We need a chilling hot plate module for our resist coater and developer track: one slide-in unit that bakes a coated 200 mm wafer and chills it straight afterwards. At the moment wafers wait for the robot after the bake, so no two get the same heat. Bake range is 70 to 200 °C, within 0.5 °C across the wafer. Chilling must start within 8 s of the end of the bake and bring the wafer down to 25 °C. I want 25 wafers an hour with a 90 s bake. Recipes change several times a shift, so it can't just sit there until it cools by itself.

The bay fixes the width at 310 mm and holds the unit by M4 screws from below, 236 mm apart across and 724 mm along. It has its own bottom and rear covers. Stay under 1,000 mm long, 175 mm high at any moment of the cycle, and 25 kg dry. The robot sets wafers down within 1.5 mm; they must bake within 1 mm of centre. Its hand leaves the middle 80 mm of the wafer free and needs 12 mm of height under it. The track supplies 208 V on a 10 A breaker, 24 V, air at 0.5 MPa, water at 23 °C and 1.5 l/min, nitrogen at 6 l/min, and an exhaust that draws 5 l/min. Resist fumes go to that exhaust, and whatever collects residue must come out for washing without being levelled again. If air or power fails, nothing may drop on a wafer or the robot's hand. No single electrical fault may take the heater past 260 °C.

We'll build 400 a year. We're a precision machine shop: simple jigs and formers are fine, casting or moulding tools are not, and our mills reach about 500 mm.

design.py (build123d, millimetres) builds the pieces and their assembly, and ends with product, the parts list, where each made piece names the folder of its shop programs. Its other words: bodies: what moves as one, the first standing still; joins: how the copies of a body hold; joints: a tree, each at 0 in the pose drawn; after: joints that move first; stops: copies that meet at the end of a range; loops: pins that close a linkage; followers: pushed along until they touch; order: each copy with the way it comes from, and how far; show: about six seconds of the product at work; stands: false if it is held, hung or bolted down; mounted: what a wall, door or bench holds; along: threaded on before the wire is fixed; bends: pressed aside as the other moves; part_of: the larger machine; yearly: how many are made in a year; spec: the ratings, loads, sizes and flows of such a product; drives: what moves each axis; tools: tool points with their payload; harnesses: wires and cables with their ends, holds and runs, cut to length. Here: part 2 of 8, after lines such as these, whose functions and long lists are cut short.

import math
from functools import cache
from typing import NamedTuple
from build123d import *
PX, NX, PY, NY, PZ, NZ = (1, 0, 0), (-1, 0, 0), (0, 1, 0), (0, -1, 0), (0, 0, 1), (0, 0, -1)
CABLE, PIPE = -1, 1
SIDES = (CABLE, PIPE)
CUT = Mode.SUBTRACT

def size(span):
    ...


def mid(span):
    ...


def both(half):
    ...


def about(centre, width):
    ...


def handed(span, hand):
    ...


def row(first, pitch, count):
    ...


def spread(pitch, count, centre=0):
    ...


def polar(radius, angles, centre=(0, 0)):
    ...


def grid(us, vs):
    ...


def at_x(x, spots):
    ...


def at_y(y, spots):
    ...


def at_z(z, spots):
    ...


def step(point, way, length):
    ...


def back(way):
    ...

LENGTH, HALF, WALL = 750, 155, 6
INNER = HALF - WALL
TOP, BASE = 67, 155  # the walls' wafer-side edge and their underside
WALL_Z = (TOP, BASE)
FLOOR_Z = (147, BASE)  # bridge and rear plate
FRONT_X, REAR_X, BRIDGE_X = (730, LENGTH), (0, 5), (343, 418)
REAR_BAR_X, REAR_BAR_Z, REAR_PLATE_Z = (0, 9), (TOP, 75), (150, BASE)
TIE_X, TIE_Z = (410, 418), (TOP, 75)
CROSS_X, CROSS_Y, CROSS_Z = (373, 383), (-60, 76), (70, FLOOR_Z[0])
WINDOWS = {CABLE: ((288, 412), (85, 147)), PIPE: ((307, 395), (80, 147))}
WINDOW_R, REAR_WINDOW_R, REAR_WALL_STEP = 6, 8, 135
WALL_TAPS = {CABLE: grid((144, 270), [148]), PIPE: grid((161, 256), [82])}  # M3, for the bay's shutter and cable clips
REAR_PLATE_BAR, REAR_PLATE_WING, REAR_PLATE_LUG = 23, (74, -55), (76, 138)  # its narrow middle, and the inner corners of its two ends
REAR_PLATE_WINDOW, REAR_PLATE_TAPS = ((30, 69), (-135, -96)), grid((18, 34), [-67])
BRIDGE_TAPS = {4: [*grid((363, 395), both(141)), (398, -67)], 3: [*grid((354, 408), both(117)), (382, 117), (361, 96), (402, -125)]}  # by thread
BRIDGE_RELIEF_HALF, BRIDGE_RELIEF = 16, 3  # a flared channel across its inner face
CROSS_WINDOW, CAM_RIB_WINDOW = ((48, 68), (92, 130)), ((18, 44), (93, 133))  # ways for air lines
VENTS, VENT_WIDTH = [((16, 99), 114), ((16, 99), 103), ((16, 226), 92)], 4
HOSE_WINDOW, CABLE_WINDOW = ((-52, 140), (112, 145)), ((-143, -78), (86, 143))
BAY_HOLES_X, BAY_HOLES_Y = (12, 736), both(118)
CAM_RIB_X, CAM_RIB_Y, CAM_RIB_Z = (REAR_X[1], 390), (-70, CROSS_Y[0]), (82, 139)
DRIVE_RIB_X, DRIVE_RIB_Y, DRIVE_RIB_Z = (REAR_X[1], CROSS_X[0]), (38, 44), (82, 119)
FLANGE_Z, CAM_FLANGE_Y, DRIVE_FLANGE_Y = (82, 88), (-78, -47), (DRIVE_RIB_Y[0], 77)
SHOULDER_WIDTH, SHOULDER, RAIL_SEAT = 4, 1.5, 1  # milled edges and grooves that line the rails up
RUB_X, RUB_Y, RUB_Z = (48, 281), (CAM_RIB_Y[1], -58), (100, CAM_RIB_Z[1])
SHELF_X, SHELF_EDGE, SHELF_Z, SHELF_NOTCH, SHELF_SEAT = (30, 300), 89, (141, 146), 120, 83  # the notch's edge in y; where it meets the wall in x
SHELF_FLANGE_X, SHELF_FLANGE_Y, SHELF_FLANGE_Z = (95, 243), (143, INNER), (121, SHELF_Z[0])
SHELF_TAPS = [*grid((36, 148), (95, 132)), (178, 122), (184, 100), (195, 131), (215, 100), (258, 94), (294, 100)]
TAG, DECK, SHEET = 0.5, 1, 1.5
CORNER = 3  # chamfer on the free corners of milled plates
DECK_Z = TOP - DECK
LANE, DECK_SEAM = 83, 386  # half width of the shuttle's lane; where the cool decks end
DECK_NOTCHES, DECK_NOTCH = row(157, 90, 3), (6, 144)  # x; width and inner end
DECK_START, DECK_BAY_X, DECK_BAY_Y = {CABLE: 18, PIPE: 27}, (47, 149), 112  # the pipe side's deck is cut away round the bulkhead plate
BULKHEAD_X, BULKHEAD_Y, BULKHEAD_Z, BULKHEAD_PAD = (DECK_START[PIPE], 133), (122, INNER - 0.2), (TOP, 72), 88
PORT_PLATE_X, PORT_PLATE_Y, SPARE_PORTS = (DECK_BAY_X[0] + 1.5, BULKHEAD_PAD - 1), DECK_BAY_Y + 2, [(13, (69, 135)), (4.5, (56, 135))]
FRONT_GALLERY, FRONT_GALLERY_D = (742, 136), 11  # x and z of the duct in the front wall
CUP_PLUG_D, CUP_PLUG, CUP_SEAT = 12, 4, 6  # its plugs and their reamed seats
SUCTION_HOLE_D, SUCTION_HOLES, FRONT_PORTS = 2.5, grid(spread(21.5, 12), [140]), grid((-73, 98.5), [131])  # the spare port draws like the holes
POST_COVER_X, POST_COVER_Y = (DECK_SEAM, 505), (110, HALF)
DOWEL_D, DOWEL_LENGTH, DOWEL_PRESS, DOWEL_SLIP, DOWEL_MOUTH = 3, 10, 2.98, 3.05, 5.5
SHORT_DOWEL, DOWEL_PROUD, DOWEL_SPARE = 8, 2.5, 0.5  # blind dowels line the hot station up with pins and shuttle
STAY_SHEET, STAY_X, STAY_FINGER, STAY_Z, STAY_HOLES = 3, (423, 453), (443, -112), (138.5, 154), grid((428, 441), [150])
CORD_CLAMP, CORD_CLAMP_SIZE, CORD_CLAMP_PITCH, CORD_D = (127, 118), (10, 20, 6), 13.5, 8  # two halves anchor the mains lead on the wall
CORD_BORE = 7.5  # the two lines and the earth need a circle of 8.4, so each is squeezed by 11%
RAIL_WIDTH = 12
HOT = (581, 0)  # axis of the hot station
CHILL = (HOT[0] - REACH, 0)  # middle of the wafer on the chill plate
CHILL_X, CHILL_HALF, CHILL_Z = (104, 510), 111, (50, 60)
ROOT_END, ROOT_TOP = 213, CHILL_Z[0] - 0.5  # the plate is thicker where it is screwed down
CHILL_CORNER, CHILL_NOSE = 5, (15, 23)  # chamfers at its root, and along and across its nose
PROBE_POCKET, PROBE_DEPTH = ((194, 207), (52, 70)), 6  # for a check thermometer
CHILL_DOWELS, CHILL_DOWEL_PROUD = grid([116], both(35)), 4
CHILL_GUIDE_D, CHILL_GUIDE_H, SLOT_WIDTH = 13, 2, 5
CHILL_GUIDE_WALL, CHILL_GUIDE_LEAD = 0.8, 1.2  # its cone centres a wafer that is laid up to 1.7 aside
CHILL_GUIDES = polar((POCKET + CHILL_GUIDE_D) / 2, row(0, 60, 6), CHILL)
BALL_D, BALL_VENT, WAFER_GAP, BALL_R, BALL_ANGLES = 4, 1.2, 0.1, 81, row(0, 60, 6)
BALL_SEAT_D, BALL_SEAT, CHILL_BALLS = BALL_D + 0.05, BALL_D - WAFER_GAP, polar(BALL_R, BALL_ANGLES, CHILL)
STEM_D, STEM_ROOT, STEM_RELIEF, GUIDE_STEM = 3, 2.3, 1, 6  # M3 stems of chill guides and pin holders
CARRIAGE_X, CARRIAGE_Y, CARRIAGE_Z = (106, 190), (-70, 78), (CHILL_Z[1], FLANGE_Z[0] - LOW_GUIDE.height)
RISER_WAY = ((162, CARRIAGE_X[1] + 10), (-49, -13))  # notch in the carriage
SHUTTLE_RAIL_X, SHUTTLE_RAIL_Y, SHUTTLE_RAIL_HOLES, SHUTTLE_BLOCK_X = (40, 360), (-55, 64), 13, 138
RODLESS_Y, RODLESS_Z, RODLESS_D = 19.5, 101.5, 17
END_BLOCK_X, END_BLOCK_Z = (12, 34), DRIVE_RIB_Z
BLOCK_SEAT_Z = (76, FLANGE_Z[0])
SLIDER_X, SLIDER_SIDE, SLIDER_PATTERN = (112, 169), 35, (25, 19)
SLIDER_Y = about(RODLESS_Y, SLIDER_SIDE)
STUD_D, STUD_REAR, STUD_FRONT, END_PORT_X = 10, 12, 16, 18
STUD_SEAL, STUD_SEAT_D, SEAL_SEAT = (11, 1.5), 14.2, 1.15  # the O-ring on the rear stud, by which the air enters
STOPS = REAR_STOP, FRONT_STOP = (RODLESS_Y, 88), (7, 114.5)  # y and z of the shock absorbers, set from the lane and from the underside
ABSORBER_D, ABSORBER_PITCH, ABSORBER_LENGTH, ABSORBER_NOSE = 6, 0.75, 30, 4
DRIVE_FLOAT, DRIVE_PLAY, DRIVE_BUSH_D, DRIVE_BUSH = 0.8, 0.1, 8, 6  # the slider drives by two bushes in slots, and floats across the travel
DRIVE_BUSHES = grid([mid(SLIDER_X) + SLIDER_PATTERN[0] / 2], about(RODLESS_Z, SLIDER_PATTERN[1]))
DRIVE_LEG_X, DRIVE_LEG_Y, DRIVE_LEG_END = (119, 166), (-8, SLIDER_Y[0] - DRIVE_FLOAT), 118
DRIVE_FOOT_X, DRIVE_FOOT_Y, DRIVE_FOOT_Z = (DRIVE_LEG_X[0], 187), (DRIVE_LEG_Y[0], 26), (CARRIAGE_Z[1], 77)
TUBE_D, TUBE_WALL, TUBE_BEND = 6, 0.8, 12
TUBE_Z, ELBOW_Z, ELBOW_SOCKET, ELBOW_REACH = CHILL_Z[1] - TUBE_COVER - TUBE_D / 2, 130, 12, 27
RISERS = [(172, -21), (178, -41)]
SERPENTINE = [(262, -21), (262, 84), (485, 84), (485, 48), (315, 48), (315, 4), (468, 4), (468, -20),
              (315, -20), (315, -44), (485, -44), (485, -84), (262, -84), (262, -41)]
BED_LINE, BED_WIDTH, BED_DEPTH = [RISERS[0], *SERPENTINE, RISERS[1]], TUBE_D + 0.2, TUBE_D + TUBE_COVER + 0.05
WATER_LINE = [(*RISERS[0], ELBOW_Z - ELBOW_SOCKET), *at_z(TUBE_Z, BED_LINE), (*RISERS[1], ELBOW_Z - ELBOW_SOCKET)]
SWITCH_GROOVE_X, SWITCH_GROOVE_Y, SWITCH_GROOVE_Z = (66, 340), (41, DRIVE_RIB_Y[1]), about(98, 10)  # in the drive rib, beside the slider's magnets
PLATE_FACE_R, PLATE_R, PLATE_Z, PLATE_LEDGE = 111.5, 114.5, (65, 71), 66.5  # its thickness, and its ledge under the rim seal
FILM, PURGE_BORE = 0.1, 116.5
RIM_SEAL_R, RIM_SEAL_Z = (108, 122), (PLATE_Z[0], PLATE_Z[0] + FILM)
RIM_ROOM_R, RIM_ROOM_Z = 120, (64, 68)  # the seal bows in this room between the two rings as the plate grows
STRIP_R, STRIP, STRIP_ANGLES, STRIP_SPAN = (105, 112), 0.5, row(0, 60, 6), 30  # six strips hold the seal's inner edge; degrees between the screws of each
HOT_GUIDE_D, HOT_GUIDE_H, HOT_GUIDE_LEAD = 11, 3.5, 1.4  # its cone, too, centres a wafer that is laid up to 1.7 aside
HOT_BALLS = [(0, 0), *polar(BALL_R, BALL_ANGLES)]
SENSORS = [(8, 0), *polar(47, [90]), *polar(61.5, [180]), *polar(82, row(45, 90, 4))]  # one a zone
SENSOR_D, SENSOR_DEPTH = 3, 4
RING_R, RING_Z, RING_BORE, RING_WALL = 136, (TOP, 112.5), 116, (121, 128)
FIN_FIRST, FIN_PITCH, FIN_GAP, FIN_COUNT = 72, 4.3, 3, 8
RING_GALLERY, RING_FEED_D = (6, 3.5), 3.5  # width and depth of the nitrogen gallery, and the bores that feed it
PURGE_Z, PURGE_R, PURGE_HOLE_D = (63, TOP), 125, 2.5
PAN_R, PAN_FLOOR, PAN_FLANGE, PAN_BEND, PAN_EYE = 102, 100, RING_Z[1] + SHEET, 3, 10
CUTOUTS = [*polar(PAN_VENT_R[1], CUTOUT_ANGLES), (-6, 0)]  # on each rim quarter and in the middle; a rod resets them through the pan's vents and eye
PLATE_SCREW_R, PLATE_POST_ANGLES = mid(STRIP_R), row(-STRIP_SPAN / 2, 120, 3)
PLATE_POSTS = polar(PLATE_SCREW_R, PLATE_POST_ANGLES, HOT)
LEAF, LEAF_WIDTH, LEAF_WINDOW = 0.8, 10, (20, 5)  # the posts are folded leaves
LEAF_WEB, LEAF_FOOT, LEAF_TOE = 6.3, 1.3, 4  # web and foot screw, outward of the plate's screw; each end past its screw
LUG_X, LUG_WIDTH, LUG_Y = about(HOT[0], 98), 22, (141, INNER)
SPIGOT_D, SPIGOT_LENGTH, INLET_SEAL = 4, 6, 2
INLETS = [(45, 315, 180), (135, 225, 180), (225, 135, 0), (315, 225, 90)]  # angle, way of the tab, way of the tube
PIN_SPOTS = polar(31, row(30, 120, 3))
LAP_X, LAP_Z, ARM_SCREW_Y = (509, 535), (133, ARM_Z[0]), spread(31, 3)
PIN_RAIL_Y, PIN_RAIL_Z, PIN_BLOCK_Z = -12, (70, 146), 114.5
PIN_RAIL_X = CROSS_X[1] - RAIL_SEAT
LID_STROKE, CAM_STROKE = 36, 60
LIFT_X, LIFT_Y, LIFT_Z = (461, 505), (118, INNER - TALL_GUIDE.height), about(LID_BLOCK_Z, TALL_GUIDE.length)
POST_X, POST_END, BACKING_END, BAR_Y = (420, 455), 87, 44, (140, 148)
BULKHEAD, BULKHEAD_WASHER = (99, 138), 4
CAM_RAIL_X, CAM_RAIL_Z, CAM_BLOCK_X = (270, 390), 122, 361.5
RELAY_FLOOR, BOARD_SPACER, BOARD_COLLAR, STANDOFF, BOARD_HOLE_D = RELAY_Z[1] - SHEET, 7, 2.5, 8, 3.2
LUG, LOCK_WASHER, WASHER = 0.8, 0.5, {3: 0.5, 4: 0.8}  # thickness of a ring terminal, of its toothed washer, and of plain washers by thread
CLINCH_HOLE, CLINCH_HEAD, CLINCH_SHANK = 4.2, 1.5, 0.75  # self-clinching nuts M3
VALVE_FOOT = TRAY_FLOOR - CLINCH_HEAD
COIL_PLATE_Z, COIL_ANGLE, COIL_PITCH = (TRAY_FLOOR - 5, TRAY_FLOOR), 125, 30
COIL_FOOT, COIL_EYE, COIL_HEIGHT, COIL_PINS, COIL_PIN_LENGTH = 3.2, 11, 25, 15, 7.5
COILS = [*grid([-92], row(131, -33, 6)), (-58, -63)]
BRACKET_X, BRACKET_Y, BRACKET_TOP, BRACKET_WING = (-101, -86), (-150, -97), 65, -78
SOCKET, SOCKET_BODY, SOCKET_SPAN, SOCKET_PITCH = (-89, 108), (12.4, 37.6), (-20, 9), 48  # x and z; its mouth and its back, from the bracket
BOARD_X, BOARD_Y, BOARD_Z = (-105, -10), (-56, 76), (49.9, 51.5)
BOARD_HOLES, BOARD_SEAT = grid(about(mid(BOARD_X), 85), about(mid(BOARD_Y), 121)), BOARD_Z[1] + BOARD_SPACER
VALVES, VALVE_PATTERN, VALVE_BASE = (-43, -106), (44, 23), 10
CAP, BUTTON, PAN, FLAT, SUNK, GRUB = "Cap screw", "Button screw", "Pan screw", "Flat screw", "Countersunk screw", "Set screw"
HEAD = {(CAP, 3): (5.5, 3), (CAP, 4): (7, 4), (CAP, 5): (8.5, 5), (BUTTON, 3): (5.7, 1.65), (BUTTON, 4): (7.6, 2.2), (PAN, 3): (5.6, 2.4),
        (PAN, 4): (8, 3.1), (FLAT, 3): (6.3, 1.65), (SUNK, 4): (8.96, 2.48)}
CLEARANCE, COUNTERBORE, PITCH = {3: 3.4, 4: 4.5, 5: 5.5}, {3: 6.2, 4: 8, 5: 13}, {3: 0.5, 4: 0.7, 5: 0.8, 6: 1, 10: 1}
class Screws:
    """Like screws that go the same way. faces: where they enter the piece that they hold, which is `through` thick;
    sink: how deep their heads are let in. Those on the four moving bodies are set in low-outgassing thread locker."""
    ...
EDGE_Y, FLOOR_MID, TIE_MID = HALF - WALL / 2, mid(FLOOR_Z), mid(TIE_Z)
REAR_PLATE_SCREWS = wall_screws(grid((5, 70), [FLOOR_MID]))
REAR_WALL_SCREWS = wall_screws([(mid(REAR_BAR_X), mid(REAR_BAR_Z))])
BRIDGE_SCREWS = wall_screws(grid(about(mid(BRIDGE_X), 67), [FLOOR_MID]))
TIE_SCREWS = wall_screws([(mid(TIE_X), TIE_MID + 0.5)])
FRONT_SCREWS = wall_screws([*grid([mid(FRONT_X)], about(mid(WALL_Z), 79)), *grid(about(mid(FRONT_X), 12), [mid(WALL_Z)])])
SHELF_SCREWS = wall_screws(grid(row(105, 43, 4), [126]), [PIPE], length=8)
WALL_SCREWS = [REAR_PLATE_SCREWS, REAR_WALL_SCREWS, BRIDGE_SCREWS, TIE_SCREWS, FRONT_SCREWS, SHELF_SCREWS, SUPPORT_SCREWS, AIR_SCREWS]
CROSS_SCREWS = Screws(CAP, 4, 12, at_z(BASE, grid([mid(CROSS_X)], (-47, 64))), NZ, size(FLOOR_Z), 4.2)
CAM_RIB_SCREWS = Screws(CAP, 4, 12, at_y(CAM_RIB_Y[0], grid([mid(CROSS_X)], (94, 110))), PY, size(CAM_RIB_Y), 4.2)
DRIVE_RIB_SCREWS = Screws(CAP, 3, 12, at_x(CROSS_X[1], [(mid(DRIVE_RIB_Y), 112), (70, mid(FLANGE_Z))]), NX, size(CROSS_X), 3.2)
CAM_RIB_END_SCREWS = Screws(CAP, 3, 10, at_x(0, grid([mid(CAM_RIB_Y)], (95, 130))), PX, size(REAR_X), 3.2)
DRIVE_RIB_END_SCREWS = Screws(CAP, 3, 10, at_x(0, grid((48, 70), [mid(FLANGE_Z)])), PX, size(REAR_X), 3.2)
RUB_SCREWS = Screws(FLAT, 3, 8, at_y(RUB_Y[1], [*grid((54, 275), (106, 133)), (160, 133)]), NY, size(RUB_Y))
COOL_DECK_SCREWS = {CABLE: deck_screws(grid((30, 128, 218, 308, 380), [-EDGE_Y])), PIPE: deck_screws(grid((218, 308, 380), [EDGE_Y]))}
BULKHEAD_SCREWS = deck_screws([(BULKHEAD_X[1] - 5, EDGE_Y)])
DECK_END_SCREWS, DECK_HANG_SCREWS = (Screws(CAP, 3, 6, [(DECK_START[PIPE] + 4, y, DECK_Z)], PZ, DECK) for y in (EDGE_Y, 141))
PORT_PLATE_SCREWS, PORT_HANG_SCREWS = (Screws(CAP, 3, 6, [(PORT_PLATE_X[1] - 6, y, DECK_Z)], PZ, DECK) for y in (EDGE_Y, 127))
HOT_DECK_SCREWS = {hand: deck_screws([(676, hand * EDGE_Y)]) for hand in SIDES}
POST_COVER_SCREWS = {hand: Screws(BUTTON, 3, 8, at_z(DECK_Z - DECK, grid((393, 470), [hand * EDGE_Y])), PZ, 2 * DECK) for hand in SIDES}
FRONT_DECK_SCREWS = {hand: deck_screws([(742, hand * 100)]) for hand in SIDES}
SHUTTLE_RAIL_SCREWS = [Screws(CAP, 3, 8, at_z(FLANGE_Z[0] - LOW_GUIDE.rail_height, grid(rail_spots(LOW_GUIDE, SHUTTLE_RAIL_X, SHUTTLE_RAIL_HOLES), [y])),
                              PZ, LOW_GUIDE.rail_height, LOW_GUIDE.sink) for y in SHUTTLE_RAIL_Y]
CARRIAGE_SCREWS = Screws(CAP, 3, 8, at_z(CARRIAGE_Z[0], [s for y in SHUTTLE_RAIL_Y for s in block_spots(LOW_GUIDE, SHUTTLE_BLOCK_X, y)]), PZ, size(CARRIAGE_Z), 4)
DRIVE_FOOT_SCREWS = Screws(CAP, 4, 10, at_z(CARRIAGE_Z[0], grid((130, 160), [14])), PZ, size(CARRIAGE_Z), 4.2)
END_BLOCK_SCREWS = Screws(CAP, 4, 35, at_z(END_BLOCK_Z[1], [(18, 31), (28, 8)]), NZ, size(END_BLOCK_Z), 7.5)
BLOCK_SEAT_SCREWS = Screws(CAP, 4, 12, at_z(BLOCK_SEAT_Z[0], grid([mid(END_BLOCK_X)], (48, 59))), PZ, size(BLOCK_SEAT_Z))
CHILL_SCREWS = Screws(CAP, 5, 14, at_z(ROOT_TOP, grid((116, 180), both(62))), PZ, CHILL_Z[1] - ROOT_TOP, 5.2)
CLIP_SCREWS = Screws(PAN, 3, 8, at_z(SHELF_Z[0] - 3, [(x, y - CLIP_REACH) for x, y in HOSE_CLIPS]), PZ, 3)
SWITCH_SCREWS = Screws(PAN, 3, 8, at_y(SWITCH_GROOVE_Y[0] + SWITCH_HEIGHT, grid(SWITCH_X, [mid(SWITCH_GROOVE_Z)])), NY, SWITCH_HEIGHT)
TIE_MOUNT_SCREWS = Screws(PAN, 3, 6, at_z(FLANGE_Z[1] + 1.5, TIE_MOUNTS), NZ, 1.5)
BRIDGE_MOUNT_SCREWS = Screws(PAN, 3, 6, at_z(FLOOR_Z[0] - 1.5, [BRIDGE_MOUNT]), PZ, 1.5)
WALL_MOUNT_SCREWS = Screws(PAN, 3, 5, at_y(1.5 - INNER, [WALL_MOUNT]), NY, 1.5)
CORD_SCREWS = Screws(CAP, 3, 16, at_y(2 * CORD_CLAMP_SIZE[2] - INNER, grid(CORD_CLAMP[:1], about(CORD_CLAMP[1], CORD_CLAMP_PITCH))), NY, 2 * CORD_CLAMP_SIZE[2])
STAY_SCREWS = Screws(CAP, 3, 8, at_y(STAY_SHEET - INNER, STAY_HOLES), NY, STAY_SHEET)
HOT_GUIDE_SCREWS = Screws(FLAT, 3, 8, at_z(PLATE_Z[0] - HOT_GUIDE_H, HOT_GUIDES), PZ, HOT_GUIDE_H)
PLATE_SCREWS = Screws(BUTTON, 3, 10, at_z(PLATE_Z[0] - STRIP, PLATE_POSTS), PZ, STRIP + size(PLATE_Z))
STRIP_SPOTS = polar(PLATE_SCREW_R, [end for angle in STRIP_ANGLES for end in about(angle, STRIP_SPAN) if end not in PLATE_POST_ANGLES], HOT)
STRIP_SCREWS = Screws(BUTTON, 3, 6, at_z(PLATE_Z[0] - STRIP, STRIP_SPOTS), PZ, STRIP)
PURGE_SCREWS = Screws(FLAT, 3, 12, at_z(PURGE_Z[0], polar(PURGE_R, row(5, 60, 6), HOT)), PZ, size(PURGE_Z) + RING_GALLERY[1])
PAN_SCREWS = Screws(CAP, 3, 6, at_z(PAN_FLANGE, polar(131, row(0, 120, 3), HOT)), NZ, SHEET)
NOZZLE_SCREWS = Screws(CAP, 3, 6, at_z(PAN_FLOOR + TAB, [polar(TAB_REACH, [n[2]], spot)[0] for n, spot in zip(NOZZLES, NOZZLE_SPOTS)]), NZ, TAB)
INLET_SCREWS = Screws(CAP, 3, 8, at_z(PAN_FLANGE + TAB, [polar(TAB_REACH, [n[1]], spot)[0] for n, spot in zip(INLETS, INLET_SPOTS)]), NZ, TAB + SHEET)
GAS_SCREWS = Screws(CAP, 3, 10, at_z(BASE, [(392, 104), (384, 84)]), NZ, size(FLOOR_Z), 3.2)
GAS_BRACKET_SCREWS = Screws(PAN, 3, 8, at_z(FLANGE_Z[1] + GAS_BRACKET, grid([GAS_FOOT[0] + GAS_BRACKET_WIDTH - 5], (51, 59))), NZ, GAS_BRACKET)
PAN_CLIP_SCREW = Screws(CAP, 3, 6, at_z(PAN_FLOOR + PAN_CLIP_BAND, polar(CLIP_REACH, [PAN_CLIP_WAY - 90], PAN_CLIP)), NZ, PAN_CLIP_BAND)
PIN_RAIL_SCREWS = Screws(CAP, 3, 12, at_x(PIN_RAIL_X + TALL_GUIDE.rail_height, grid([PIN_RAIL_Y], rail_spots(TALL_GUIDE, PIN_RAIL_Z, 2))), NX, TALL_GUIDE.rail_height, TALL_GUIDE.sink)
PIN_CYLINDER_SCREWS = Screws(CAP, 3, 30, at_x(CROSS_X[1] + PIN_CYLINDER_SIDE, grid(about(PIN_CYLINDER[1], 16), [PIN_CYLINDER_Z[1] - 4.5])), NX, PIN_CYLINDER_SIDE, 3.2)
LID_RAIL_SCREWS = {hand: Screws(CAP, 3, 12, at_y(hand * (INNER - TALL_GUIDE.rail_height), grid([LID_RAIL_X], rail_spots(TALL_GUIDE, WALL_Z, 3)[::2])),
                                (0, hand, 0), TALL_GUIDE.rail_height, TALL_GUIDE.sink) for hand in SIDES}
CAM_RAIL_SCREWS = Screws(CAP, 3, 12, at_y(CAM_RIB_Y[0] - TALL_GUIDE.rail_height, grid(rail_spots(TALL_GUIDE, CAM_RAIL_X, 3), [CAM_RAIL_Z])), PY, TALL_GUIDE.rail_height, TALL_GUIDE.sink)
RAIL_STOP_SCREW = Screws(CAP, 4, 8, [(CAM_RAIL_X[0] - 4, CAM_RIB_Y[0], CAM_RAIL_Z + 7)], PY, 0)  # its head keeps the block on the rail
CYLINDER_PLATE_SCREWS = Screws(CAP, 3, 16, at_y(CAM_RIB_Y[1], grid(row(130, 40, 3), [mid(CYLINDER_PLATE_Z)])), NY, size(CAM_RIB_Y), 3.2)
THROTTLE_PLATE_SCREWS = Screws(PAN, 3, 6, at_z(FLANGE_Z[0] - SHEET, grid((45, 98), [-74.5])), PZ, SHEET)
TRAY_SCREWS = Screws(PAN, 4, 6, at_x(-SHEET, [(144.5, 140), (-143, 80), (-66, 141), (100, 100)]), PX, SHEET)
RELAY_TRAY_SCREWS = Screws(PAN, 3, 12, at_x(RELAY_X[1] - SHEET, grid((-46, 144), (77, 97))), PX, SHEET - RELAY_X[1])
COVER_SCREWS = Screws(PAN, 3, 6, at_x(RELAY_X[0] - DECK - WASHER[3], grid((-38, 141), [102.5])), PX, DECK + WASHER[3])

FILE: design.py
COIL_PLATE_SCREWS = Screws(FLAT, 3, 6, at_z(BASE, [(-82, 149), (-101, -69)]), NZ, SHEET)
COIL_SCREWS = Screws(PAN, 3, 8, at_z(COIL_PLATE_Z[0] - COIL_FOOT - WASHER[3], [s for spot in COILS for s in polar(COIL_PITCH / 2, (COIL_ANGLE, COIL_ANGLE + 180), spot)]),
                     PZ, COIL_FOOT + WASHER[3])
BRACKET_SCREWS = Screws(FLAT, 3, 6, at_z(BASE, grid([-93], (-132, -110))), NZ, SHEET)
SOCKET_SCREWS = Screws(PAN, 3, 6, at_y(BRACKET_Y[1] + 3, grid([SOCKET[0]], about(SOCKET[1], SOCKET_PITCH))), NY, 3)
BOARD_BRACKET_SCREWS = Screws(PAN, 3, 5, at_z(BRACKET_TOP - SHEET, grid([-92], (-122, -108))), PZ, SHEET)
BOARD_SCREWS = Screws(CAP, 3, 16, at_z(BOARD_Z[0] - BOARD_COLLAR - WASHER[3], BOARD_HOLES), PZ, BOARD_SEAT - BOARD_Z[0] + BOARD_COLLAR + WASHER[3])
VALVE_SCREWS = Screws(CAP, 3, 12, at_z(VALVE_FOOT - VALVE_BASE, grid(about(VALVES[0], VALVE_PATTERN[0]), about(VALVES[1], VALVE_PATTERN[1]))), PZ, VALVE_BASE, 1)

EARTH_STACK = LUG + LOCK_WASHER  # the earth screws' seats and threads are bare of anodising
FRAME_EARTH = Screws(PAN, 4, 8, at_x(-SHEET - EARTH_STACK, grid(row(-126, 16, 3), [80])), PX, SHEET + EARTH_STACK)  # hot station, supply, relay box
PAN_EARTH = Screws(PAN, 3, 8, at_z(PAN_FLANGE + EARTH_STACK, polar(131, [208], HOT)), NZ, SHEET + EARTH_STACK)
PLATE_EARTH = Screws(PAN, 3, 6, at_z(PLATE_Z[1] + EARTH_STACK, polar(PLATE_SCREW_R, [278], HOT)), NZ, EARTH_STACK)
BOX_EARTH = Screws(PAN, 3, 5, [(-18, -36, RELAY_FLOOR - EARTH_STACK)], PZ, EARTH_STACK)
CLINCHED = {"Pan-1": (NOZZLE_SCREWS, PAN_CLIP_SCREW), "Socket bracket-1": (BRACKET_SCREWS, SOCKET_SCREWS, BOARD_BRACKET_SCREWS),
            "Relay tray-1": (COVER_SCREWS, BOX_EARTH), "Board bracket-1": (BOARD_SCREWS,)}  # screws that have a nut in the back of a sheet


class Dowels(NamedTuple):
    """Short dowels that are pressed into one copy, and stand out of its face along `way`."""
    copy: str
    faces: list
    way: tuple


CROSS_DOWELS = Dowels("Cross wall-1", at_z(CROSS_Z[1], grid([mid(CROSS_X)], (-55, 72))), PZ)
BRIDGE_DOWELS = {hand: Dowels("Bridge-1", [(mid(BRIDGE_X), hand * INNER, FLOOR_MID)], (0, hand, 0)) for hand in SIDES}
SUPPORT_DOWELS = {hand: Dowels(f"Support-{k}", at_y(hand * INNER, grid(LUG_X, [139])), (0, hand, 0)) for k, hand in enumerate(SIDES, 1)}
LAP_DOWELS = Dowels("Pin arm-1", at_z(LAP_Z[1], grid([528], both(15.5))), PZ)
SHORT_DOWELS = [(group, face) for group in (CROSS_DOWELS, *BRIDGE_DOWELS.values(), *SUPPORT_DOWELS.values(), LAP_DOWELS) for face in group.faces]


# ---------------------------------------------------------------- Features
def level(z):
    """Sketch plane in x and y; it extrudes toward +z."""
    return Plane.XY.offset(z)


def side(y):
    """Sketch plane in x and z; it extrudes toward -y."""
    return Plane.XZ.offset(-y)


def across(x):
    """Sketch plane in y and z; it extrudes toward +x."""
    return Plane.YZ.offset(x)


def rect(u, v, radius=0, mode=Mode.ADD):
    outline([(u[0], v[0], radius), (u[1], v[0], radius), (u[1], v[1], radius), (u[0], v[1], radius)], mode)


def bent(points, radii, closed=False):
    """A wire through points, each corner rounded by its radius."""
    points, corners = [Vector(p) for p in points], []
    for k, (corner, radius) in enumerate(zip(points, radii)):
        if not radius:
            corners.append([corner])
            continue
        before, after = ((points[(k + i) % len(points)] - corner).normalized() for i in (-1, 1))
        half = math.radians(before.get_angle(after)) / 2
        reach, rise = radius / math.tan(half), radius / math.sin(half) - radius
        corners.append([corner + before * reach, corner + (before + after).normalized() * rise, corner + after * reach])
    edges = []
    for this, following in zip(corners, corners[1:] + (corners[:1] if closed else [])):
        if len(this) == 3:
            edges.append(Edge.make_three_point_arc(*this))
        if (following[0] - this[-1]).length > 1e-6:
            edges.append(Edge.make_line(this[-1], following[0]))
    return Wire(edges)


def outline(corners, mode=Mode.ADD):
    """A polygon in the open sketch; a third number rounds that corner."""
    add(Face(bent([c[:2] for c in corners], [c[2] if len(c) > 2 else 0 for c in corners], closed=True)), mode=mode)


def band(line, width, radius=None, mode=Mode.ADD):
    """A strip of one width along a middle line: a groove, or folded sheet with an inner radius of one thickness."""
    radius, line = radius or 1.5 * width, [Vector(p) for p in line]
    ways = [(b - a).normalized() for a, b in zip(line, line[1:])]
    rims = {1: [], -1: []}
    for point, before, after in zip(line, ways[:1] + ways, ways + ways[-1:]):
        turn = before.cross(after).Z
        mitre = Vector(PZ).cross(before + after) * (width / 2 / (1 + before.dot(after)))
        for hand, rim in rims.items():
            corner = point + mitre * hand
            rim.append((corner.X, corner.Y, radius - hand * math.copysign(width / 2, turn) if abs(turn) > 1e-6 else 0))
    outline(rims[-1] + rims[1][::-1], mode)


def circles(d, spots, mode=Mode.ADD):
    with Locations(*spots):
        Circle(d / 2, mode=mode)


def block(x, y, z, mode=Mode.ADD):
    with Locations((mid(x), mid(y), mid(z))):
        Box(size(x), size(y), size(z), mode=mode)


def bosses(d, starts, way, height, mode=Mode.ADD):
    with Locations(*[Plane(start, z_dir=way) for start in starts]):
        Cylinder(d / 2, height, align=(Align.CENTER, Align.CENTER, Align.MIN), mode=mode)


def holes(d, starts, way, depth):
    bosses(d, starts, way, depth, CUT)


def hexagon(flats, plane, span):
    with BuildSketch(plane.offset(span[0])) as section:
        RegularPolygon(flats / 2, 6, major_radius=False)
    extrude(section.sketch, size(span))


def turned(profile, mode=Mode.ADD):
    """Revolves a profile of (radius, z) about z."""
    with BuildSketch(Plane.XZ) as section:
        outline(profile)
    revolve(section.sketch, Axis.Z, mode=mode)


def tube(d, wall, points, radius):
    path = bent(points, [0, *[radius] * (len(points) - 2), 0])
    with BuildSketch(Plane(points[0], z_dir=Vector(points[1]) - Vector(points[0]))) as section:
        Circle(d / 2)
        Circle(d / 2 - wall, mode=CUT)
    sweep(section.sketch, path)


def entries(screws, origin):
    return [(x - origin[0], y - origin[1], z) for x, y, z in screws.faces]


def passed(*groups, origin=(0, 0)):
    """Clearance holes, with the counterbore or countersink that the screws' heads need."""
    for screws in groups:
        starts = entries(screws, origin)
        holes(CLEARANCE[screws.d], starts, screws.way, screws.through)
        if screws.kind in (FLAT, SUNK):
            head, depth = HEAD[screws.kind, screws.d]
            with Locations(*[Plane(start, z_dir=screws.way) for start in starts]):
                Cone(head / 2 + screws.sink, screws.d / 2, depth + screws.sink, align=(Align.CENTER, Align.CENTER, Align.MIN), mode=CUT)
        elif screws.sink:
            holes(COUNTERBORE[screws.d], starts, screws.way, screws.sink)


def tapped(*groups, depth=None, origin=(0, 0)):
    """Tapped holes, three pitches deeper than the screws reach unless a depth is given."""
    for screws in groups:
        reach = screws.length + screws.sink - screws.through + 3 * PITCH[screws.d]
        holes(screws.d, [step(start, screws.way, screws.through) for start in entries(screws, origin)], screws.way, depth or reach)


def dowel_seats(*groups, origin=(0, 0)):
    """Reamed holes into which the dowels are pressed."""
    for dowels in groups:
        holes(DOWEL_PRESS, entries(dowels, origin), back(dowels.way), SHORT_DOWEL - DOWEL_PROUD + DOWEL_SPARE)


def dowel_holes(*groups, origin=(0, 0)):
    """Blind holes that slip over the dowels."""
    for dowels in groups:
        holes(DOWEL_SLIP, entries(dowels, origin), dowels.way, DOWEL_PROUD + DOWEL_SPARE)


def clinched(sheet, origin=(0, 0)):
    """Holes for the nuts that are pressed into this sheet."""
    for screws in CLINCHED[sheet]:
        holes(CLINCH_HOLE, [step(start, screws.way, screws.through) for start in entries(screws, origin)], screws.way, SHEET)


# ---------------------------------------------------------------- Pieces: frame
def side_wall(hand):
    y = handed((INNER, HALF), hand)
    with BuildPart() as wall:
        with BuildSketch(side(y[1])):
            rect((0, LENGTH), WALL_Z)
            rect(*WINDOWS[hand], WINDOW_R, CUT)
            for x, z in VENTS if hand == CABLE else []:
                with Locations((mid(x), z)):
                    SlotOverall(size(x), VENT_WIDTH, mode=CUT)
            circles(3, WALL_TAPS[hand] + STAY_HOLES, CUT)  # M3
        extrude(amount=WALL)
        with BuildSketch(side(hand * INNER)):  # relief behind the lift arm's post
            rect(about(mid(POST_X), size(POST_X) + 3), (TOP - 5, POST_END + LID_STROKE + 4), 3)
        extrude(amount=1, both=True, mode=CUT)
        passed(*[group[hand] for group in WALL_SCREWS if hand in group])
        tapped(LID_RAIL_SCREWS[hand], COOL_DECK_SCREWS[hand], HOT_DECK_SCREWS[hand], POST_COVER_SCREWS[hand])
        dowel_holes(BRIDGE_DOWELS[hand], SUPPORT_DOWELS[hand])
        if hand == PIPE:
            tapped(BULKHEAD_SCREWS, DECK_END_SCREWS, PORT_PLATE_SCREWS)
        else:
            tapped(CORD_SCREWS, WALL_MOUNT_SCREWS)
    return wall.part


def make_cable_side_wall():
    return side_wall(CABLE)


def make_pipe_side_wall():
    return side_wall(PIPE)


def make_front_wall():
    """Its duct draws the warm air off the hot station's underside, away from the robot."""
    with BuildPart() as wall:
        with BuildSketch(across(FRONT_X[0])):
            rect(both(INNER), WALL_Z)
        extrude(amount=size(FRONT_X))
        tapped(*FRONT_SCREWS.values(), *FRONT_DECK_SCREWS.values())
        holes(4, at_z(BASE, grid(BAY_HOLES_X[1:], BAY_HOLES_Y)), NZ, 10)
        holes(FRONT_GALLERY_D, at_y(-INNER, [FRONT_GALLERY]), PY, 2 * INNER)
        for hand in SIDES:
            holes(CUP_PLUG_D, at_y(hand * INNER, [FRONT_GALLERY]), (0, -hand, 0), CUP_SEAT)
        holes(SUCTION_HOLE_D, at_x(FRONT_X[0], SUCTION_HOLES), PX, FRONT_GALLERY[0] - FRONT_X[0])
        ports(at_x(FRONT_X[0], FRONT_PORTS), PX, FRONT_GALLERY[0] - FRONT_X[0])
    return wall.part


def make_rear_wall():
    with BuildPart() as wall:
        with BuildSketch(across(REAR_X[0])):
            half = [(INNER, TOP), (INNER, FLOOR_Z[0]), (REAR_WALL_STEP, FLOOR_Z[0], 3), (REAR_WALL_STEP, REAR_PLATE_Z[0])]
            outline(half + [(-y, *rest) for y, *rest in half[::-1]])
            rect(*HOSE_WINDOW, REAR_WINDOW_R, CUT)
            rect(*CABLE_WINDOW, REAR_WINDOW_R, CUT)
        extrude(amount=size(REAR_X))
        block(REAR_BAR_X, both(INNER), REAR_BAR_Z)
        passed(CAM_RIB_END_SCREWS, DRIVE_RIB_END_SCREWS)
        tapped(*REAR_WALL_SCREWS.values())
        tapped(TRAY_SCREWS, RELAY_TRAY_SCREWS, FRAME_EARTH, depth=size(REAR_BAR_X))
    return wall.part


def make_rear_plate():
    (wing_x, wing_y), (lug_x, lug_y) = REAR_PLATE_WING, REAR_PLATE_LUG
    with BuildPart() as plate:
        with BuildSketch(level(FLOOR_Z[0])):
            outline([(0, -INNER), (wing_x, -INNER), (wing_x, wing_y, 1), (REAR_PLATE_BAR, wing_y, 4), (REAR_PLATE_BAR, lug_y, 6),
                     (lug_x, lug_y, 1), (lug_x, INNER), (0, INNER)])
            rect(*REAR_PLATE_WINDOW, 7, CUT)
            circles(4, grid(BAY_HOLES_X[:1], BAY_HOLES_Y) + REAR_PLATE_TAPS, CUT)  # M4
        extrude(amount=size(FLOOR_Z))
        block((0, lug_x), both(lug_y), (FLOOR_Z[0], REAR_PLATE_Z[0]), CUT)
        tapped(*REAR_PLATE_SCREWS.values())
    return plate.part


def make_bridge():
    with BuildPart() as bridge:
        with BuildSketch(level(FLOOR_Z[0])):
            rect(BRIDGE_X, both(INNER))
            for d, spots in BRIDGE_TAPS.items():
                circles(d, spots, CUT)
        extrude(amount=size(FLOOR_Z))
        with BuildSketch(across(BRIDGE_X[0])):
            with Locations((0, FLOOR_Z[0])):
                Trapezoid(2 * BRIDGE_RELIEF_HALF, BRIDGE_RELIEF, 45, align=(Align.CENTER, Align.MIN))
        extrude(amount=size(BRIDGE_X), mode=CUT)
        passed(CROSS_SCREWS, GAS_SCREWS)
        tapped(*BRIDGE_SCREWS.values())
        tapped(BRIDGE_MOUNT_SCREWS, depth=size(FLOOR_Z))
        dowel_seats(*BRIDGE_DOWELS.values())
        dowel_holes(CROSS_DOWELS)
    return bridge.part


def make_cable_stay():
    """Carries the heater leads over the lid's yoke."""
    y, z = STAY_SHEET / 2 - INNER, STAY_Z[0] + STAY_SHEET / 2
    with BuildPart() as stay:
        with BuildSketch(across(STAY_FINGER[0])):
            band([(y, STAY_Z[1]), (y, z), (STAY_FINGER[1], z)], STAY_SHEET)
        extrude(amount=STAY_X[1] - STAY_FINGER[0])
        with BuildSketch(side(STAY_SHEET - INNER)):
            rect(STAY_X, (STAY_Z[0] + 2 * STAY_SHEET + 0.5, STAY_Z[1]))
        extrude(amount=STAY_SHEET)
        passed(STAY_SCREWS)
    return stay.part


def make_cord_clamp():
    """One half, under z = 0; two screws shut the pair on the mains lead and hold it on the wall."""
    length, width, height = CORD_CLAMP_SIZE
    with BuildPart() as clamp:
        with BuildSketch(across(-length / 2)):
            rect(both(width / 2), (-height, 0))
            Circle(CORD_BORE / 2, mode=CUT)
        extrude(amount=length)
        holes(CLEARANCE[3], at_z(0, grid([0], both(CORD_CLAMP_PITCH / 2))), NZ, height)
    return clamp.part


def make_tie_bar():
    with BuildPart() as bar:
        block(TIE_X, both(INNER), TIE_Z)
        tapped(*TIE_SCREWS.values())
    return bar.part


def make_cross_wall():
    with BuildPart() as wall:
        with BuildSketch(across(CROSS_X[0])):
            rect(CROSS_Y, CROSS_Z)
            circles(STUD_D + 0.5, [(RODLESS_Y, RODLESS_Z)], CUT)
            rect(*CROSS_WINDOW, WINDOW_R, CUT)
        extrude(amount=size(CROSS_X))
        block((PIN_RAIL_X, CROSS_X[1]), about(PIN_RAIL_Y, RAIL_WIDTH + 0.1), CROSS_Z, CUT)
        holes(ABSORBER_D, [(CROSS_X[0], *FRONT_STOP)], PX, size(CROSS_X))  # M6 x 0.75
        dowel_seats(CROSS_DOWELS)
        passed(DRIVE_RIB_SCREWS)
        tapped(CROSS_SCREWS, CAM_RIB_SCREWS)
        tapped(PIN_RAIL_SCREWS, PIN_CYLINDER_SCREWS, depth=size(CROSS_X))
    return wall.part


def shoulder(rail):
    """The span of the edge against which a rail is pushed."""
    return rail - RAIL_WIDTH / 2 - SHOULDER_WIDTH, rail - RAIL_WIDTH / 2


def make_cam_rib():
    with BuildPart() as rib:
        with BuildSketch(side(CAM_RIB_Y[1])):
            rect(CAM_RIB_X, CAM_RIB_Z)
            rect(*CAM_RIB_WINDOW, WINDOW_R, CUT)
        extrude(amount=size(CAM_RIB_Y))
        block(DRIVE_RIB_X, CAM_FLANGE_Y, FLANGE_Z)
        block(SHUTTLE_RAIL_X, shoulder(SHUTTLE_RAIL_Y[0]), (FLANGE_Z[0] - SHOULDER, FLANGE_Z[0]))
        block((CAM_RAIL_X[0], CROSS_X[0] - 3), (CAM_RIB_Y[0] - SHOULDER, CAM_RIB_Y[0]), shoulder(CAM_RAIL_Z))
        passed(CAM_RIB_SCREWS, CYLINDER_PLATE_SCREWS)
        tapped(CAM_RIB_END_SCREWS, SHUTTLE_RAIL_SCREWS[0], THROTTLE_PLATE_SCREWS, RUB_SCREWS)
        tapped(CAM_RAIL_SCREWS, RAIL_STOP_SCREW, depth=size(CAM_RIB_Y))
    return rib.part


def make_drive_rib():
    with BuildPart() as rib:
        block(DRIVE_RIB_X, DRIVE_FLANGE_Y, FLANGE_Z)
        block((END_BLOCK_X[0] + 2, DRIVE_RIB_X[1]), DRIVE_RIB_Y, DRIVE_RIB_Z)
        with BuildSketch(side(SWITCH_GROOVE_Y[1])):
            rect(SWITCH_GROOVE_X, SWITCH_GROOVE_Z, 4.5)
        extrude(amount=size(SWITCH_GROOVE_Y), mode=CUT)
        tapped(DRIVE_RIB_SCREWS, DRIVE_RIB_END_SCREWS, SHUTTLE_RAIL_SCREWS[1], BLOCK_SEAT_SCREWS, SWITCH_SCREWS, TIE_MOUNT_SCREWS, GAS_BRACKET_SCREWS)
    return rib.part


def make_block_seat():
    with BuildPart() as plate:  # carries the end block beside the drive rib
        with BuildSketch(level(BLOCK_SEAT_Z[0])):
            rect(END_BLOCK_X, (SLIDER_Y[0], 64), 2)
        extrude(amount=size(BLOCK_SEAT_Z))
        passed(BLOCK_SEAT_SCREWS)
        tapped(END_BLOCK_SCREWS)
    return plate.part


def make_rub_strip():
    with BuildPart() as strip:
        with BuildSketch(side(RUB_Y[1])):
            rect(RUB_X, RUB_Z, 3)
        extrude(amount=size(RUB_Y))
        passed(RUB_SCREWS)
    return strip.part

def make_hose_shelf():
    (x0, x1), y0, y1, notch = SHELF_X, SHELF_EDGE, SHELF_FLANGE_Y[0], SHELF_FLANGE_X[1]
    with BuildPart() as shelf:
        with BuildSketch(level(SHELF_Z[0])) as plan:
            outline([(x0, y0), (x1, y0), (x1, SHELF_NOTCH, 2), (notch, SHELF_NOTCH, 4), (notch, INNER), (SHELF_SEAT, INNER), (SHELF_SEAT, y1, 3), (x0, y1)])
            chamfer(plan.vertices().group_by(Axis.Y)[0], CORNER)
            circles(3, SHELF_TAPS, CUT)  # M3
        extrude(amount=size(SHELF_Z))
        block(SHELF_FLANGE_X, SHELF_FLANGE_Y, SHELF_FLANGE_Z)
        tapped(SHELF_SCREWS[PIPE], CLIP_SCREWS)
    return shelf.part


def deck(hand):
    with BuildSketch(level(DECK_Z)) as plan:
        rect((DECK_START[hand], DECK_SEAM), handed((LANE, HALF), hand), 1)
        for notch in DECK_NOTCHES:
            rect(about(notch, DECK_NOTCH[0]), handed((DECK_NOTCH[1], HALF + 5), hand), 1, CUT)
        if hand == PIPE:
            rect(DECK_BAY_X, (DECK_BAY_Y, HALF + 5), 2, CUT)
    extrude(plan.sketch, DECK)
    passed(COOL_DECK_SCREWS[hand])


def make_cable_side_deck():
    with BuildPart() as sheet:
        deck(CABLE)
    return sheet.part


def make_pipe_side_deck():
    with BuildPart() as sheet:
        deck(PIPE)
        passed(DECK_END_SCREWS, DECK_HANG_SCREWS)
    return sheet.part


def make_bulkhead_plate():
    """Its pad lies on the wall's edge; its other end hangs under the deck and the port plate."""
    with BuildPart() as plate:
        with BuildSketch(level(BULKHEAD_Z[0])):
            rect(BULKHEAD_X, BULKHEAD_Y)
            for d, spot in SPARE_PORTS:
                circles(d, [spot], CUT)
        extrude(amount=size(BULKHEAD_Z))
        block((BULKHEAD_PAD, BULKHEAD_X[1]), (BULKHEAD_Y[0], HALF), (DECK_Z, TOP))
        holes(STUD_D + 0.5, at_z(DECK_Z, [BULKHEAD]), PZ, BULKHEAD_Z[1] - DECK_Z)
        passed(BULKHEAD_SCREWS)
        tapped(DECK_HANG_SCREWS, PORT_HANG_SCREWS)
    return plate.part


def make_port_plate():
    """Takes the fittings of a lid that has a gas line of its own."""
    with BuildPart() as sheet:
        with BuildSketch(level(DECK_Z)):
            rect(PORT_PLATE_X, (PORT_PLATE_Y, HALF), 1)
            for d, spot in SPARE_PORTS:
                circles(d, [spot], CUT)
        extrude(amount=DECK)
        passed(PORT_PLATE_SCREWS, PORT_HANG_SCREWS)
    return sheet.part


def make_hot_deck():
    """The half on the pipe side; turned over, it serves the cable side."""
    with BuildPart() as sheet:
        with BuildSketch(level(DECK_Z)):
            rect((DECK_SEAM + 1, LENGTH), (0.2, HALF), 1)
            circles(2 * RING_R + 4, [HOT], CUT)
            rect((POST_X[0] - 3, LIFT_X[0] + 2), (LIFT_Y[0] - 2, HALF + 5), 2, CUT)
        extrude(amount=DECK)
        passed(HOT_DECK_SCREWS[PIPE], FRONT_DECK_SCREWS[PIPE], POST_COVER_SCREWS[PIPE])
    return sheet.part


def make_post_cover():
    """Closes the deck round the lift post; turned over, it serves the cable side."""
    with BuildPart() as sheet:
        with BuildSketch(level(DECK_Z - DECK)):
            (x0, x1), (y0, y1) = POST_COVER_X, POST_COVER_Y
            outline([(x0, y0, 1), (x1 - 8, y0, 1), (x1, y0 + 8, 1), (x1, y1, 1), (x0, y1, 1)])
            rect((POST_X[0] - 2, POST_X[1] + 4), (LIFT_Y[1], HALF + 5), 2, CUT)
        extrude(amount=DECK)
        passed(POST_COVER_SCREWS[PIPE])
    return sheet.part


# ---------------------------------------------------------------- Pieces: shuttle
def make_end_block():
    with BuildPart() as end:
        block(END_BLOCK_X, SLIDER_Y, END_BLOCK_Z)
        mouth = [(END_BLOCK_X[1], RODLESS_Y, RODLESS_Z)]
        holes(STUD_D, mouth, NX, STUD_REAR + 3)  # M10 x 1
        holes(STUD_SEAT_D, mouth, NX, SEAL_SEAT)
        holes(4, mouth, NX, END_BLOCK_X[1] - END_PORT_X + 2)
        ports([(END_PORT_X, SLIDER_Y[0], RODLESS_Z)], PY, SLIDER_SIDE / 2)
        holes(ABSORBER_D, [(END_BLOCK_X[1], *REAR_STOP)], NX, size(END_BLOCK_X))  # M6 x 0.75
        passed(END_BLOCK_SCREWS)
    return end.part


def make_drive_bracket():
    with BuildPart() as bracket:
        with BuildSketch(level(DRIVE_FOOT_Z[0])) as foot:
            rect(DRIVE_FOOT_X, DRIVE_FOOT_Y)
            chamfer(foot.vertices().group_by(Axis.X)[-1].sort_by(Axis.Y)[0], 6)
        extrude(amount=size(DRIVE_FOOT_Z))
        with BuildSketch(side(DRIVE_LEG_Y[1])) as leg:
            rect(DRIVE_LEG_X, (DRIVE_FOOT_Z[1], DRIVE_LEG_END))
            chamfer(leg.vertices().group_by(Axis.Y)[-1], 2)
            with Locations(*DRIVE_BUSHES):
                SlotCenterToCenter(2 * DRIVE_FLOAT, DRIVE_BUSH_D + DRIVE_PLAY, rotation=90, mode=CUT)
        extrude(amount=size(DRIVE_LEG_Y))
        tapped(DRIVE_FOOT_SCREWS, depth=size(DRIVE_FOOT_Z))
    return bracket.part


def make_carriage():
    with BuildPart() as plate:
        with BuildSketch(level(CARRIAGE_Z[0])):
            rect(CARRIAGE_X, CARRIAGE_Y, 3)
            rect(*RISER_WAY, 5, CUT)
        extrude(amount=size(CARRIAGE_Z))
        passed(CARRIAGE_SCREWS, DRIVE_FOOT_SCREWS)
        tapped(CHILL_SCREWS)
        holes(DOWEL_PRESS, at_z(CARRIAGE_Z[0], CHILL_DOWELS), PZ, size(CARRIAGE_Z))
    return plate.part


def tube_bed():
    """The round-bottomed groove in which the water tube lies."""
    with BuildPart(mode=Mode.PRIVATE) as bed:
        with BuildSketch(level(CHILL_Z[1])):
            band(BED_LINE, BED_WIDTH, TUBE_BEND)
            circles(BED_WIDTH, RISERS)
        extrude(amount=-BED_DEPTH)
        fillet(bed.edges().group_by(Axis.Z)[0], TUBE_D / 2)
    return bed.part


def ball_seats(faces):
    """Round-bottomed recesses, in which the gap balls are cemented to a height gauge."""
    straight = BALL_SEAT - BALL_SEAT_D / 2
    holes(BALL_SEAT_D, faces, PZ, straight)
    with Locations(*[step(face, PZ, straight) for face in faces]):
        Sphere(BALL_SEAT_D / 2, arc_size2=0, align=(Align.CENTER, Align.CENTER, Align.MAX), rotation=(180, 0, 0), mode=CUT)


def make_chill_plate():
    rear, nose = CHILL_X
    half = [(rear, CHILL_HALF - CHILL_CORNER), (rear + CHILL_CORNER, CHILL_HALF), (nose - CHILL_NOSE[0], CHILL_HALF), (nose, CHILL_HALF - CHILL_NOSE[1])]
    balls, bed = at_z(CHILL_Z[0], CHILL_BALLS), tube_bed()
    with BuildPart() as plate:
        with BuildSketch(level(ROOT_TOP)):
            outline([(x, -y) for x, y in half] + half[::-1])
            for x, y in PIN_SPOTS[1:]:  # one slot clears two pins, the other one
                span = (CHILL[0] + x - 4, nose + 5)
                with Locations((mid(span), y)):
                    SlotOverall(size(span), SLOT_WIDTH, mode=CUT)
        extrude(amount=CHILL_Z[1] - ROOT_TOP)
        block((ROOT_END, nose), both(CHILL_HALF), (ROOT_TOP, CHILL_Z[0]), CUT)
        add(bed, mode=CUT)
        with BuildSketch(level(ROOT_TOP)):
            rect(*PROBE_POCKET, 4)
        extrude(amount=PROBE_DEPTH, mode=CUT)
        passed(CHILL_SCREWS)
        holes(DOWEL_SLIP, at_z(CHILL_Z[1], CHILL_DOWELS), NZ, CHILL_DOWEL_PROUD + 2)
        holes(STEM_D, at_z(CHILL_Z[0], CHILL_GUIDES), PZ, size(CHILL_Z))  # M3
        ball_seats(balls)
        holes(BALL_VENT, balls, PZ, size(CHILL_Z))  # by which the balls are pushed out
    return plate.part


def make_water_tube():
    with BuildPart() as pipe:
        tube(TUBE_D, TUBE_WALL, WATER_LINE, TUBE_BEND)
    return pipe.part


def make_tube_potting():
    """Heat-conducting epoxy that fills the groove over the water tube."""
    line = [(ROOT_END, RISERS[0][1]), *SERPENTINE, (ROOT_END, RISERS[1][1])]
    with BuildPart() as potting:
        with BuildSketch(level(TUBE_Z + 1)):
            band(line, BED_WIDTH, TUBE_BEND)
        extrude(amount=CHILL_Z[1] - TUBE_Z - 1)
        with BuildSketch(across(ROOT_END)) as section:
            circles(TUBE_D, [(RISERS[0][1], TUBE_Z)])
        sweep(section.sketch, bent(at_z(TUBE_Z, line), [0, *[TUBE_BEND] * len(SERPENTINE), 0]), mode=CUT)
    return potting.part


def stem(length):
    """Profile of an M3 stem under z = 0, with its chamfer and relief."""
    r, root = STEM_D / 2, STEM_ROOT / 2
    return [(0, -length), (root, -length), (r, r - root - length), (r, -STEM_RELIEF), (root, -STEM_RELIEF), (root, 0)]


def make_chill_guide():
    r = CHILL_GUIDE_D / 2
    with BuildPart() as guide:
        turned([*stem(GUIDE_STEM), (r, 0), (r, CHILL_GUIDE_WALL), (r - CHILL_GUIDE_LEAD, CHILL_GUIDE_H), (0, CHILL_GUIDE_H)])
        with BuildSketch(level(CHILL_GUIDE_H)):  # for a screwdriver
            SlotOverall(4.4, 1.2)
        extrude(amount=-0.7, mode=CUT)
    return guide.part


# ---------------------------------------------------------------- Pieces: hot station, about its axis
def make_hot_plate():
    (face, underside), edge, bed = PLATE_Z, RIM_SEAL_R[0] - 0.2, RIM_SEAL_Z[1]
    with BuildPart() as plate:
        turned([(0, face), (edge, face), (edge, bed), (PLATE_FACE_R, bed), (PLATE_FACE_R, PLATE_LEDGE), (PLATE_R, PLATE_LEDGE), (PLATE_R, underside), (0, underside)])
        holes(SLOT_WIDTH, at_z(face, PIN_SPOTS), PZ, size(PLATE_Z))
        passed(PLATE_SCREWS, origin=HOT)
        tapped(HOT_GUIDE_SCREWS, STRIP_SCREWS, PLATE_EARTH, origin=HOT)
        ball_seats(at_z(face, HOT_BALLS))
        holes(SENSOR_D + 0.1, at_z(underside, SENSORS), NZ, SENSOR_DEPTH)
        holes(3, at_z(underside, CUTOUTS), NZ, 4.5)  # M3
    return plate.part


def make_hot_guide():
    r, (head, depth) = HOT_GUIDE_D / 2, HEAD[FLAT, 3]
    with BuildPart() as guide:
        turned([(1.6, 0), (r, 0), (r, 1), (r - HOT_GUIDE_LEAD, HOT_GUIDE_H), (head / 2, HOT_GUIDE_H), (1.6, HOT_GUIDE_H - depth + 0.1)])
    return guide.part


def make_plate_post():
    """Stiff round the plate and soft along its radius, +x: three of them keep it centred while it grows by 0.5."""
    head, foot = PLATE_Z[1] + LEAF / 2, RING_Z[1] - LEAF / 2
    with BuildPart() as post:
        with BuildSketch(side(LEAF_WIDTH / 2)):
            band([(-LEAF_TOE, head), (LEAF_WEB, head), (LEAF_WEB, foot), (LEAF_FOOT - LEAF_TOE, foot)], LEAF)
        extrude(amount=LEAF_WIDTH)
        with BuildSketch(across(LEAF_WEB)):  # lets less heat through
            with Locations((0, mid((head, foot)))):
                SlotOverall(*LEAF_WINDOW, rotation=90)
        extrude(amount=LEAF, both=True, mode=CUT)
        holes(CLINCH_HOLE, [(0, 0, PLATE_Z[1]), (LEAF_FOOT, 0, RING_Z[1] - LEAF)], PZ, LEAF)
    return post.part


def make_rim_seal():
    """A diaphragm that closes the chamber's floor: cemented on the plate's rim and clamped between the two rings, it needs no preload and slides on nothing."""
    with BuildPart() as seal:
        with BuildSketch(level(RIM_SEAL_Z[0])):
            Circle(RIM_SEAL_R[1])
            Circle(RIM_SEAL_R[0], mode=CUT)
            circles(CLEARANCE[3], [(x - HOT[0], y) for x, y in PLATE_POSTS + STRIP_SPOTS], CUT)
        extrude(amount=FILM)
    return seal.part


def make_rim_strip():
    with BuildPart() as strip:
        with BuildSketch():
            SlotArc(Edge.make_three_point_arc(*polar(PLATE_SCREW_R, spread(STRIP_SPAN / 2, 3))), size(STRIP_R))
            circles(CLEARANCE[3], polar(PLATE_SCREW_R, both(STRIP_SPAN / 2)), CUT)
        extrude(amount=STRIP)
    return strip.part


def make_chamber_ring():
    top, foot = RING_Z
    with BuildPart() as ring:
        with BuildSketch(Plane.XZ):
            outline([(RING_BORE, top), (RING_R, top), (RING_R, foot), (RING_WALL[0], foot), (RING_WALL[0], FIN_FIRST), (RING_BORE, FIN_FIRST)])
            rect((RIM_ROOM_R, RIM_SEAL_R[1]), (RIM_SEAL_Z[1], top))  # centres the purge ring, which clamps the rim seal on it
            for z in row(FIN_FIRST, FIN_PITCH, FIN_COUNT):
                rect((RING_WALL[1], RING_R), (z, z + FIN_GAP), mode=CUT)
            rect((RING_BORE, RIM_ROOM_R), RIM_ROOM_Z, mode=CUT)
            rect(about(PURGE_R, RING_GALLERY[0]), (top, top + RING_GALLERY[1]), mode=CUT)
        revolve(axis=Axis.Z)
        inlets = at_z(foot, polar(PURGE_R, [angle for angle, _, _ in INLETS]))
        holes(RING_FEED_D, inlets, NZ, size(RING_Z))
        holes(SPIGOT_D, inlets, NZ, SPIGOT_LENGTH)
        tapped(PURGE_SCREWS, PAN_SCREWS, PAN_EARTH, INLET_SCREWS, origin=HOT)
    return ring.part
